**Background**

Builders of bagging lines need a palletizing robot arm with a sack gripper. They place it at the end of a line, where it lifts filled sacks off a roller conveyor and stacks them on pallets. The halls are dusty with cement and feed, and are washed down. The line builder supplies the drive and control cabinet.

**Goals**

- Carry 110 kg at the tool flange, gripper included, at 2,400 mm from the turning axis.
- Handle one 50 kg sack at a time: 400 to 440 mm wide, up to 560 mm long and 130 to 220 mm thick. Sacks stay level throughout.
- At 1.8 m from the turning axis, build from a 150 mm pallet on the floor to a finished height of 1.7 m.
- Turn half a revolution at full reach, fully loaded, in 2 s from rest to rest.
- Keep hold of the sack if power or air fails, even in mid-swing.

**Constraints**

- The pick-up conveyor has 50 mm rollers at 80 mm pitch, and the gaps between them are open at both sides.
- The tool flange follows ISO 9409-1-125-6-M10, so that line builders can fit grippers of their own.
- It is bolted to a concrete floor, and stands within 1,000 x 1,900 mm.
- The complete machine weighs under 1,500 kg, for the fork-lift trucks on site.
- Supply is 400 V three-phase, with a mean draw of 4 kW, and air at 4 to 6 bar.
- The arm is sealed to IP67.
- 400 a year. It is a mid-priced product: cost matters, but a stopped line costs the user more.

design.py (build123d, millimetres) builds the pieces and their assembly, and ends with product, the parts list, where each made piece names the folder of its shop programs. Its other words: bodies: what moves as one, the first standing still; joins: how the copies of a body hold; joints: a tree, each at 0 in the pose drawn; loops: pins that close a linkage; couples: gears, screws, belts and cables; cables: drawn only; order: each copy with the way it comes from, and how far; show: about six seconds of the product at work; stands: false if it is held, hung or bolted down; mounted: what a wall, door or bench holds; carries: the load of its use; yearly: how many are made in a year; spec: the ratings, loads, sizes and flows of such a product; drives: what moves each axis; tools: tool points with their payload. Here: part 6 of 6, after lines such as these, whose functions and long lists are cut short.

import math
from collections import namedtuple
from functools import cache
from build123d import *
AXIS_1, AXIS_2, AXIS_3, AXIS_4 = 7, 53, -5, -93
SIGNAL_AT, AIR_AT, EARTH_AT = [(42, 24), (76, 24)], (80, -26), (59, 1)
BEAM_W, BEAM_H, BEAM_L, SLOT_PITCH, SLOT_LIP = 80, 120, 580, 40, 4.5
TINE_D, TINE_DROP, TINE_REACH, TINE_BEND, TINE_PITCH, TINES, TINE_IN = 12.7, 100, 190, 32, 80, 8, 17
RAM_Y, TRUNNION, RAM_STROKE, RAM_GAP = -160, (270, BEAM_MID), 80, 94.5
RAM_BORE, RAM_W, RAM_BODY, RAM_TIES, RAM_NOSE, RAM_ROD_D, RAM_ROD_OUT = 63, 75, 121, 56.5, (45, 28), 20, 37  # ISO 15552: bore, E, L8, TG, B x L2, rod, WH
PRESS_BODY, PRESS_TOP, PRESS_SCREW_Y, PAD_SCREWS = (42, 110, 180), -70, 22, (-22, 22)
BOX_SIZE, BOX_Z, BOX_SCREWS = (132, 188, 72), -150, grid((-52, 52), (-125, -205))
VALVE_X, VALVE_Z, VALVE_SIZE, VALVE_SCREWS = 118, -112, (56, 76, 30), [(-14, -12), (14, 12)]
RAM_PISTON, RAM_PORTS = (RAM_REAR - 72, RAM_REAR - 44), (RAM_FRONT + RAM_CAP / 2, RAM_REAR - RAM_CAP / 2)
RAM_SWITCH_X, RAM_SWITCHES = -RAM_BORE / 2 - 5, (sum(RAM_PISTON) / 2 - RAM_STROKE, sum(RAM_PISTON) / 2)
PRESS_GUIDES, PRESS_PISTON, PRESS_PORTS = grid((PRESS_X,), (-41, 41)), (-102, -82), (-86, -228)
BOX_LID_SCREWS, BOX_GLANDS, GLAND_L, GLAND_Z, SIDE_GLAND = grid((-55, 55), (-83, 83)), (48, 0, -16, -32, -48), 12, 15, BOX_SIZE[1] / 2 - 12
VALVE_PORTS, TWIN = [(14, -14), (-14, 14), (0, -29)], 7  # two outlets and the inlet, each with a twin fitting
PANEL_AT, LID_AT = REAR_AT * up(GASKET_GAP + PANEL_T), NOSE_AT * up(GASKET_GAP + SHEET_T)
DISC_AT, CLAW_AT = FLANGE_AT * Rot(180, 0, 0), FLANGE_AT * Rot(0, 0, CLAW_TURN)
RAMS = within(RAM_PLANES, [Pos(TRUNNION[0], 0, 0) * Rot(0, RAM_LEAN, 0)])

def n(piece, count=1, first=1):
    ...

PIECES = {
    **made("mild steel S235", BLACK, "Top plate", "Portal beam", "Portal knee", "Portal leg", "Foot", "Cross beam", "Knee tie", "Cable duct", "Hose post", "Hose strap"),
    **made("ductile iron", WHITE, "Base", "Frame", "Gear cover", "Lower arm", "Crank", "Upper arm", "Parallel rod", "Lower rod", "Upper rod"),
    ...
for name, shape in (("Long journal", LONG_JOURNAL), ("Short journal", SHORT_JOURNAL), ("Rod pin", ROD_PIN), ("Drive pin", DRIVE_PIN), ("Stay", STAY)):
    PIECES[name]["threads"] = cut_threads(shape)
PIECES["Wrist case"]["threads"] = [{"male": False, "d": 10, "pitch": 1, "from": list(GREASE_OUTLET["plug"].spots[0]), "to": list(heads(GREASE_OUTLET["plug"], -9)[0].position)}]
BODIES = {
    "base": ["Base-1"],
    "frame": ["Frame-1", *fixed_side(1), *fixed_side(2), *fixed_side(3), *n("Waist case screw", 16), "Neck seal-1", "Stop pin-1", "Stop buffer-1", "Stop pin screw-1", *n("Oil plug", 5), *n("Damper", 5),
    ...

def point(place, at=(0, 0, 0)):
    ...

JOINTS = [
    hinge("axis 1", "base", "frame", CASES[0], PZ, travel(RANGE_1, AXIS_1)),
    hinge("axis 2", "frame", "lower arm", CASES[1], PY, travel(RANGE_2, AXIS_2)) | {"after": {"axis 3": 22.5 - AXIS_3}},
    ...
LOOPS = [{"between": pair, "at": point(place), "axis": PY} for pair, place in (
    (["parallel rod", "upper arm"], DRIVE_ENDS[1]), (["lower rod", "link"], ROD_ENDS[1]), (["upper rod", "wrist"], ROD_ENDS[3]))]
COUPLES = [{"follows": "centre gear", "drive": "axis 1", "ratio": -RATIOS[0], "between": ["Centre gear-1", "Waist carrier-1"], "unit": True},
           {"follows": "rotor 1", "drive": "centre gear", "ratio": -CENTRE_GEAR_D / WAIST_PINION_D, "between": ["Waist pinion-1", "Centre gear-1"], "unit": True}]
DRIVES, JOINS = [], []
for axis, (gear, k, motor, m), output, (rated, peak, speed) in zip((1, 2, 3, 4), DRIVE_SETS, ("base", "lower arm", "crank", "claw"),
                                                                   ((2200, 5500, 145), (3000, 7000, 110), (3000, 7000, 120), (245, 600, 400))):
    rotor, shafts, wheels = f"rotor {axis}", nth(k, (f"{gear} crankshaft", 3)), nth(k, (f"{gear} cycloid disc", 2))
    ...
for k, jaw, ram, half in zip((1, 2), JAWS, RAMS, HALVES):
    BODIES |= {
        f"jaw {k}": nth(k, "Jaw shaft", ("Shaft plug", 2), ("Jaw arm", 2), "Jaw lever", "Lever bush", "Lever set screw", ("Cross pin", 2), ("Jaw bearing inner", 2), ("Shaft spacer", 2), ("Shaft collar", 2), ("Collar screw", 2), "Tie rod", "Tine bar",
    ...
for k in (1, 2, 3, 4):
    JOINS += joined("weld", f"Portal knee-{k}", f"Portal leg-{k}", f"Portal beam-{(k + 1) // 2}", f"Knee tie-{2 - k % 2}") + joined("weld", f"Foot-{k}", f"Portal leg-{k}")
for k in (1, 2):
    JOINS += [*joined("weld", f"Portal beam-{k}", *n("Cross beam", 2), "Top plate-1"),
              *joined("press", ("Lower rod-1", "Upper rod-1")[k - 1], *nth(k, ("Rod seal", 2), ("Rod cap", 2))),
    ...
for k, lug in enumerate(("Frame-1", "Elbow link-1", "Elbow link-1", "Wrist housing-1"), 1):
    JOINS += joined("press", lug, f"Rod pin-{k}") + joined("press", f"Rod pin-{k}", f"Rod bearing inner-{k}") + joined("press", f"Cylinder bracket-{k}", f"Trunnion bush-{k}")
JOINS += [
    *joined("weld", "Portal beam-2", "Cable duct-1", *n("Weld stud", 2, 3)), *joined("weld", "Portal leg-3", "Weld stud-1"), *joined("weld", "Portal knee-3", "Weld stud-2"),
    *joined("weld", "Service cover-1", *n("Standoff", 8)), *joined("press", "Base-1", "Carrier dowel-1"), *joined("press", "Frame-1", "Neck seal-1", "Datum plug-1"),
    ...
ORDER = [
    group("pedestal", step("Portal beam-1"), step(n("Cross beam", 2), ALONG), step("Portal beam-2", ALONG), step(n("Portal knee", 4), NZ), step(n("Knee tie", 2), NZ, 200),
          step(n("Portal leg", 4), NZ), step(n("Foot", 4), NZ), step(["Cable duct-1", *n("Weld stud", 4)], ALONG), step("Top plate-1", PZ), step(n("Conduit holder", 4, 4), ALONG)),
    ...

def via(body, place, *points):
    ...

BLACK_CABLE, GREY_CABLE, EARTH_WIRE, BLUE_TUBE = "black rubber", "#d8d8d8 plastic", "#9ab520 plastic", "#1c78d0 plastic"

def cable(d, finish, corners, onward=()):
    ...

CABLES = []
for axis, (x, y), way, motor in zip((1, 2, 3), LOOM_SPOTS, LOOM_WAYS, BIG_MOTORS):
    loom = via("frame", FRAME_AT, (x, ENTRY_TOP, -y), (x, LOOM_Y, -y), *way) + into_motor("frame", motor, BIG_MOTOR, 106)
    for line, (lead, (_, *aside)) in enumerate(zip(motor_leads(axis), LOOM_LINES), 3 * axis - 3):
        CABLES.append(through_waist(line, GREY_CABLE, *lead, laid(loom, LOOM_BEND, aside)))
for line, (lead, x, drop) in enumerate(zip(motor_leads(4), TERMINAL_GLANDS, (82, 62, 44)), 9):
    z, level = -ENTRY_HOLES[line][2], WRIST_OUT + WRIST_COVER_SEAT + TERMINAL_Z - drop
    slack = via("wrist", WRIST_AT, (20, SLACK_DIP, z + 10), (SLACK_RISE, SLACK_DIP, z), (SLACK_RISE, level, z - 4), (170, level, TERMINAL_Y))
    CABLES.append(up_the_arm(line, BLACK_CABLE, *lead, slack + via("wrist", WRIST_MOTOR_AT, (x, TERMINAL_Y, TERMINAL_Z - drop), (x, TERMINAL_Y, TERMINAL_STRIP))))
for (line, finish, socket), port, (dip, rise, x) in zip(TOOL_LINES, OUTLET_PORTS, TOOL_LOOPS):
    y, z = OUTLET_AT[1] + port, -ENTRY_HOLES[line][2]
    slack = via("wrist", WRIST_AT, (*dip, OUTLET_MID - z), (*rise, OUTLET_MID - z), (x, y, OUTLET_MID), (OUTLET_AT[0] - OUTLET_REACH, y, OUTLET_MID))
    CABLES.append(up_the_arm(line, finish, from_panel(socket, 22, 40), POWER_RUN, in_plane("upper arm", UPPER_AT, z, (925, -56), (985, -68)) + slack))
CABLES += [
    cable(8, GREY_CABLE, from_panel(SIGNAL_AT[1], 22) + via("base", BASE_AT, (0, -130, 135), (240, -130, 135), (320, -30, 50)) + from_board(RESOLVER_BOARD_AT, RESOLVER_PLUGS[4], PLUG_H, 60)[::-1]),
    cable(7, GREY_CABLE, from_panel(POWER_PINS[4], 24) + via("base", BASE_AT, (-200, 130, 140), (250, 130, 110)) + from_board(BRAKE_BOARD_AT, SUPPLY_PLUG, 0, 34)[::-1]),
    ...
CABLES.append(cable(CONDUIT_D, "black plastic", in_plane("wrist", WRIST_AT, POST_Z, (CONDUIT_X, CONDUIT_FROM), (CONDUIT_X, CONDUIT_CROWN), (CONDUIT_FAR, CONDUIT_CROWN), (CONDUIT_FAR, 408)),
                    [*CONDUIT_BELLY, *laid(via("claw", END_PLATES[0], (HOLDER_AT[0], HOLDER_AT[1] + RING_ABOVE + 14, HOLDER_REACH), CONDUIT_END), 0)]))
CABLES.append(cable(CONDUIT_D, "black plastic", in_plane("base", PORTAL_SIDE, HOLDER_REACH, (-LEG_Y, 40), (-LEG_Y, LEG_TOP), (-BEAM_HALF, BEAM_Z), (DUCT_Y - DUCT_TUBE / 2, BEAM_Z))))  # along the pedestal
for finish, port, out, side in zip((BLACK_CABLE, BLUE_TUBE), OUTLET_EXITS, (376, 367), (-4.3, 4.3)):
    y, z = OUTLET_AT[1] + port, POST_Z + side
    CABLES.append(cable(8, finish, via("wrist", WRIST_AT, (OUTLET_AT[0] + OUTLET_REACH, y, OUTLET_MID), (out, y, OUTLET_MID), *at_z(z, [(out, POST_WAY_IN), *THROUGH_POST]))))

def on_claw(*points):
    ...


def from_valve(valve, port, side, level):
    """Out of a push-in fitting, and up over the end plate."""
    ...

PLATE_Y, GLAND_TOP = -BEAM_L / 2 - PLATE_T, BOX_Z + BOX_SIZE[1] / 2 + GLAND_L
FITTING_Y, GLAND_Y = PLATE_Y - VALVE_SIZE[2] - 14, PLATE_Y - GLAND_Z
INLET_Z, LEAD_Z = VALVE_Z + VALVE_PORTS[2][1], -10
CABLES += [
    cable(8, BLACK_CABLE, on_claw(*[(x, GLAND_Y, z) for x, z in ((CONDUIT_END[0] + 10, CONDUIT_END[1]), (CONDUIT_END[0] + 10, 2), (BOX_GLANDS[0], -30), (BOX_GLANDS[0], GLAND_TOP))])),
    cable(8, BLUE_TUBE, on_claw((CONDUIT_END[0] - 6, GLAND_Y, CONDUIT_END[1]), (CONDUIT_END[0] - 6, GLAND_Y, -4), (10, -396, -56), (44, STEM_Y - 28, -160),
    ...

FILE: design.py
for k, hand, ram in zip((1, 2), (1, -1), RAMS):  # valve leads, reed switch leads and cylinder tubes
    body, elbow, pad_x, jaw_x = f"cylinder {k}", RAM_W / 2 + 14, BOX_GLANDS[k], BOX_GLANDS[k + 2]
    CABLES += [
        cable(4, BLACK_CABLE, on_claw(*[(hand * x, GLAND_Y, BOX_Z + SIDE_GLAND) for x in (BOX_SIZE[0] / 2 + GLAND_L, VALVE_X - 14)])),
        cable(4, BLACK_CABLE, on_claw((jaw_x, GLAND_Y, GLAND_TOP), (jaw_x, GLAND_Y, LEAD_Z), (jaw_x, -215, LEAD_Z), (hand * 200, RAM_Y, -5)) + via(body, ram, *[(RAM_SWITCH_X - 1, 0, RAM_SWITCHES[0] + z) for z in (40, 13)])),
        cable(4, BLACK_CABLE, on_claw((pad_x, GLAND_Y, GLAND_TOP), (pad_x, GLAND_Y, LEAD_Z), (pad_x, -190, LEAD_Z), (hand * 90, -108, -34), (hand * 76, -90, -95), (hand * 76, -PRESS_BODY[1] / 2, -95))),
    ]
    for port in (0, 1):
        level, cross, drop, beside = -33 - 7 * port, -270 + 14 * port, 135 - 28 * port, RAM_Y + 82 + 14 * port
        x, start = from_valve(2, port, TWIN * hand, level)
        over = [(x, cross, level), (-drop, cross, level)] if hand < 0 else []
        x = x if hand > 0 else -drop
        end = [(elbow, 84 * hand, RAM_PORTS[0]), (elbow, 7.5 * hand, RAM_PORTS[0])] if port == 0 else [(elbow + 16, 98 * hand, -10), (elbow + 16, 0, 90), (elbow, 0, 160), (elbow, 0, RAM_PORTS[1] - 7.5)]
        CABLES.append(cable(6, BLUE_TUBE, start + on_claw(*over, (x, beside, level), (x, beside, -130 - 30 * port)) + via(body, ram, *end)))
        level, cross = -26 + 7 * port, -242 + 14 * port
        x, start = from_valve(1, port, TWIN * hand, level)
        over = [(x, cross, level), (120 + 28 * port, cross, level)] if hand > 0 else []
        x = x if hand < 0 else 120 + 28 * port
        CABLES.append(cable(6, BLUE_TUBE, start + on_claw(*over, (x, 0, level), (x, 0, PRESS_PORTS[port]), (hand * (BEAM_W / 2 + PRESS_BODY[0] + 3), 0, PRESS_PORTS[port]))))


def move(a1, a2, a3, a4, seconds):
    return {"move": {"axis 1": a1 - AXIS_1, "axis 2": a2 - AXIS_2, "axis 3": a3 - AXIS_3, "axis 4": a4 - AXIS_4}, "seconds": seconds}


def grip(jaws, pads, seconds):
    return {"move": {"grip 1": jaws, "grip 2": jaws, "pad 1": pads, "pad 2": pads}, "seconds": seconds}


product = {
    "name": "Four-axis palletizing robot with sack claw",
    "yearly": 400,
    "pieces": PIECES,
    "bodies": BODIES,
    "joins": JOINS,
    "joints": JOINTS,
    "loops": LOOPS,
    "couples": COUPLES,
    "drives": DRIVES,
    "tools": [{"on": "Claw beam-1", "at": point(CLAW_AT, (0, 0, -440)), "payload_kg": 60}],  # a 50 kg sack and 10 in reserve; sack and 60 kg claw are the flange's rated 110 kg
    # Rails, all from the cabinet and fused there; its twin stop circuit removes motor power and the brakes' release:
    #   400 V three-phase from four inverters, 11 A rated and 33 A peak (axis 4: 3.5 and 11 A): power socket -> motor cables 1 to 4 -> stators
    #   24 V 4 A brakes: power socket -> brake board (a diode from the cabinet's release line, or a 5 A fuse, the enabling button and that axis's button;
    #     a 33 V suppressor across each coil lets the brake close at once) -> brake cables 1 to 4
    #   24 V 0.2 A logic: signal socket 2 -> resolver board (7.2 V battery for the turn counts) -> resolver cables 1 to 4
    #   24 V 2 A tool: signal socket 1 -> two tool cables -> outlet -> conduit -> junction box -> two valves, the cylinders' reed switches and the pressure switch, which stops the program under 4 bar
    #   air, 4 to 6 bar: inlet -> blue hose -> outlet -> conduit -> check valve -> valve 2 (jaws) and valve 1 (pads); without air the end locks keep the jaws shut in a steady swing, but are still too weak for hard braking
    #   protective earth: power socket -> connector plate -> base -> its bolts -> pedestal; a core in each motor cable -> motor -> frame or wrist
    "cables": CABLES,
    "order": ORDER,
    "show": [move(-40, 35, 50, -50, 1.3), grip(RAM_STROKE, 70, 0.6), move(-25, 0, 10, -65, 0.9), move(60, 15, 10, 30, 1.2), move(60, 58, 55, 30, 0.9), grip(0, 0, 0.5),
             move(AXIS_1, AXIS_2, AXIS_3, AXIS_4, 1.3)],
    "carries": [{"on": n("Tine", 2 * TINES), "newtons": 500}],
    "stands": False,
    "mounted": n("Foot", 4),
    "spec": {
        "grams": (925 + 60 + 300) * 1000,
        "volts": 400, "watts": 4000, "ip": 67,  # the arm's sealing; the claw's electrics are IP65
        "flows": [{"of": "air", "bar": 6, "in": point(PANEL_AT, (*AIR_AT, 22)), "out": point(PANEL_AT, (*AIR_AT, -20)), "bore": 7}],  # as far as the hose, which is among the cables
    },
}
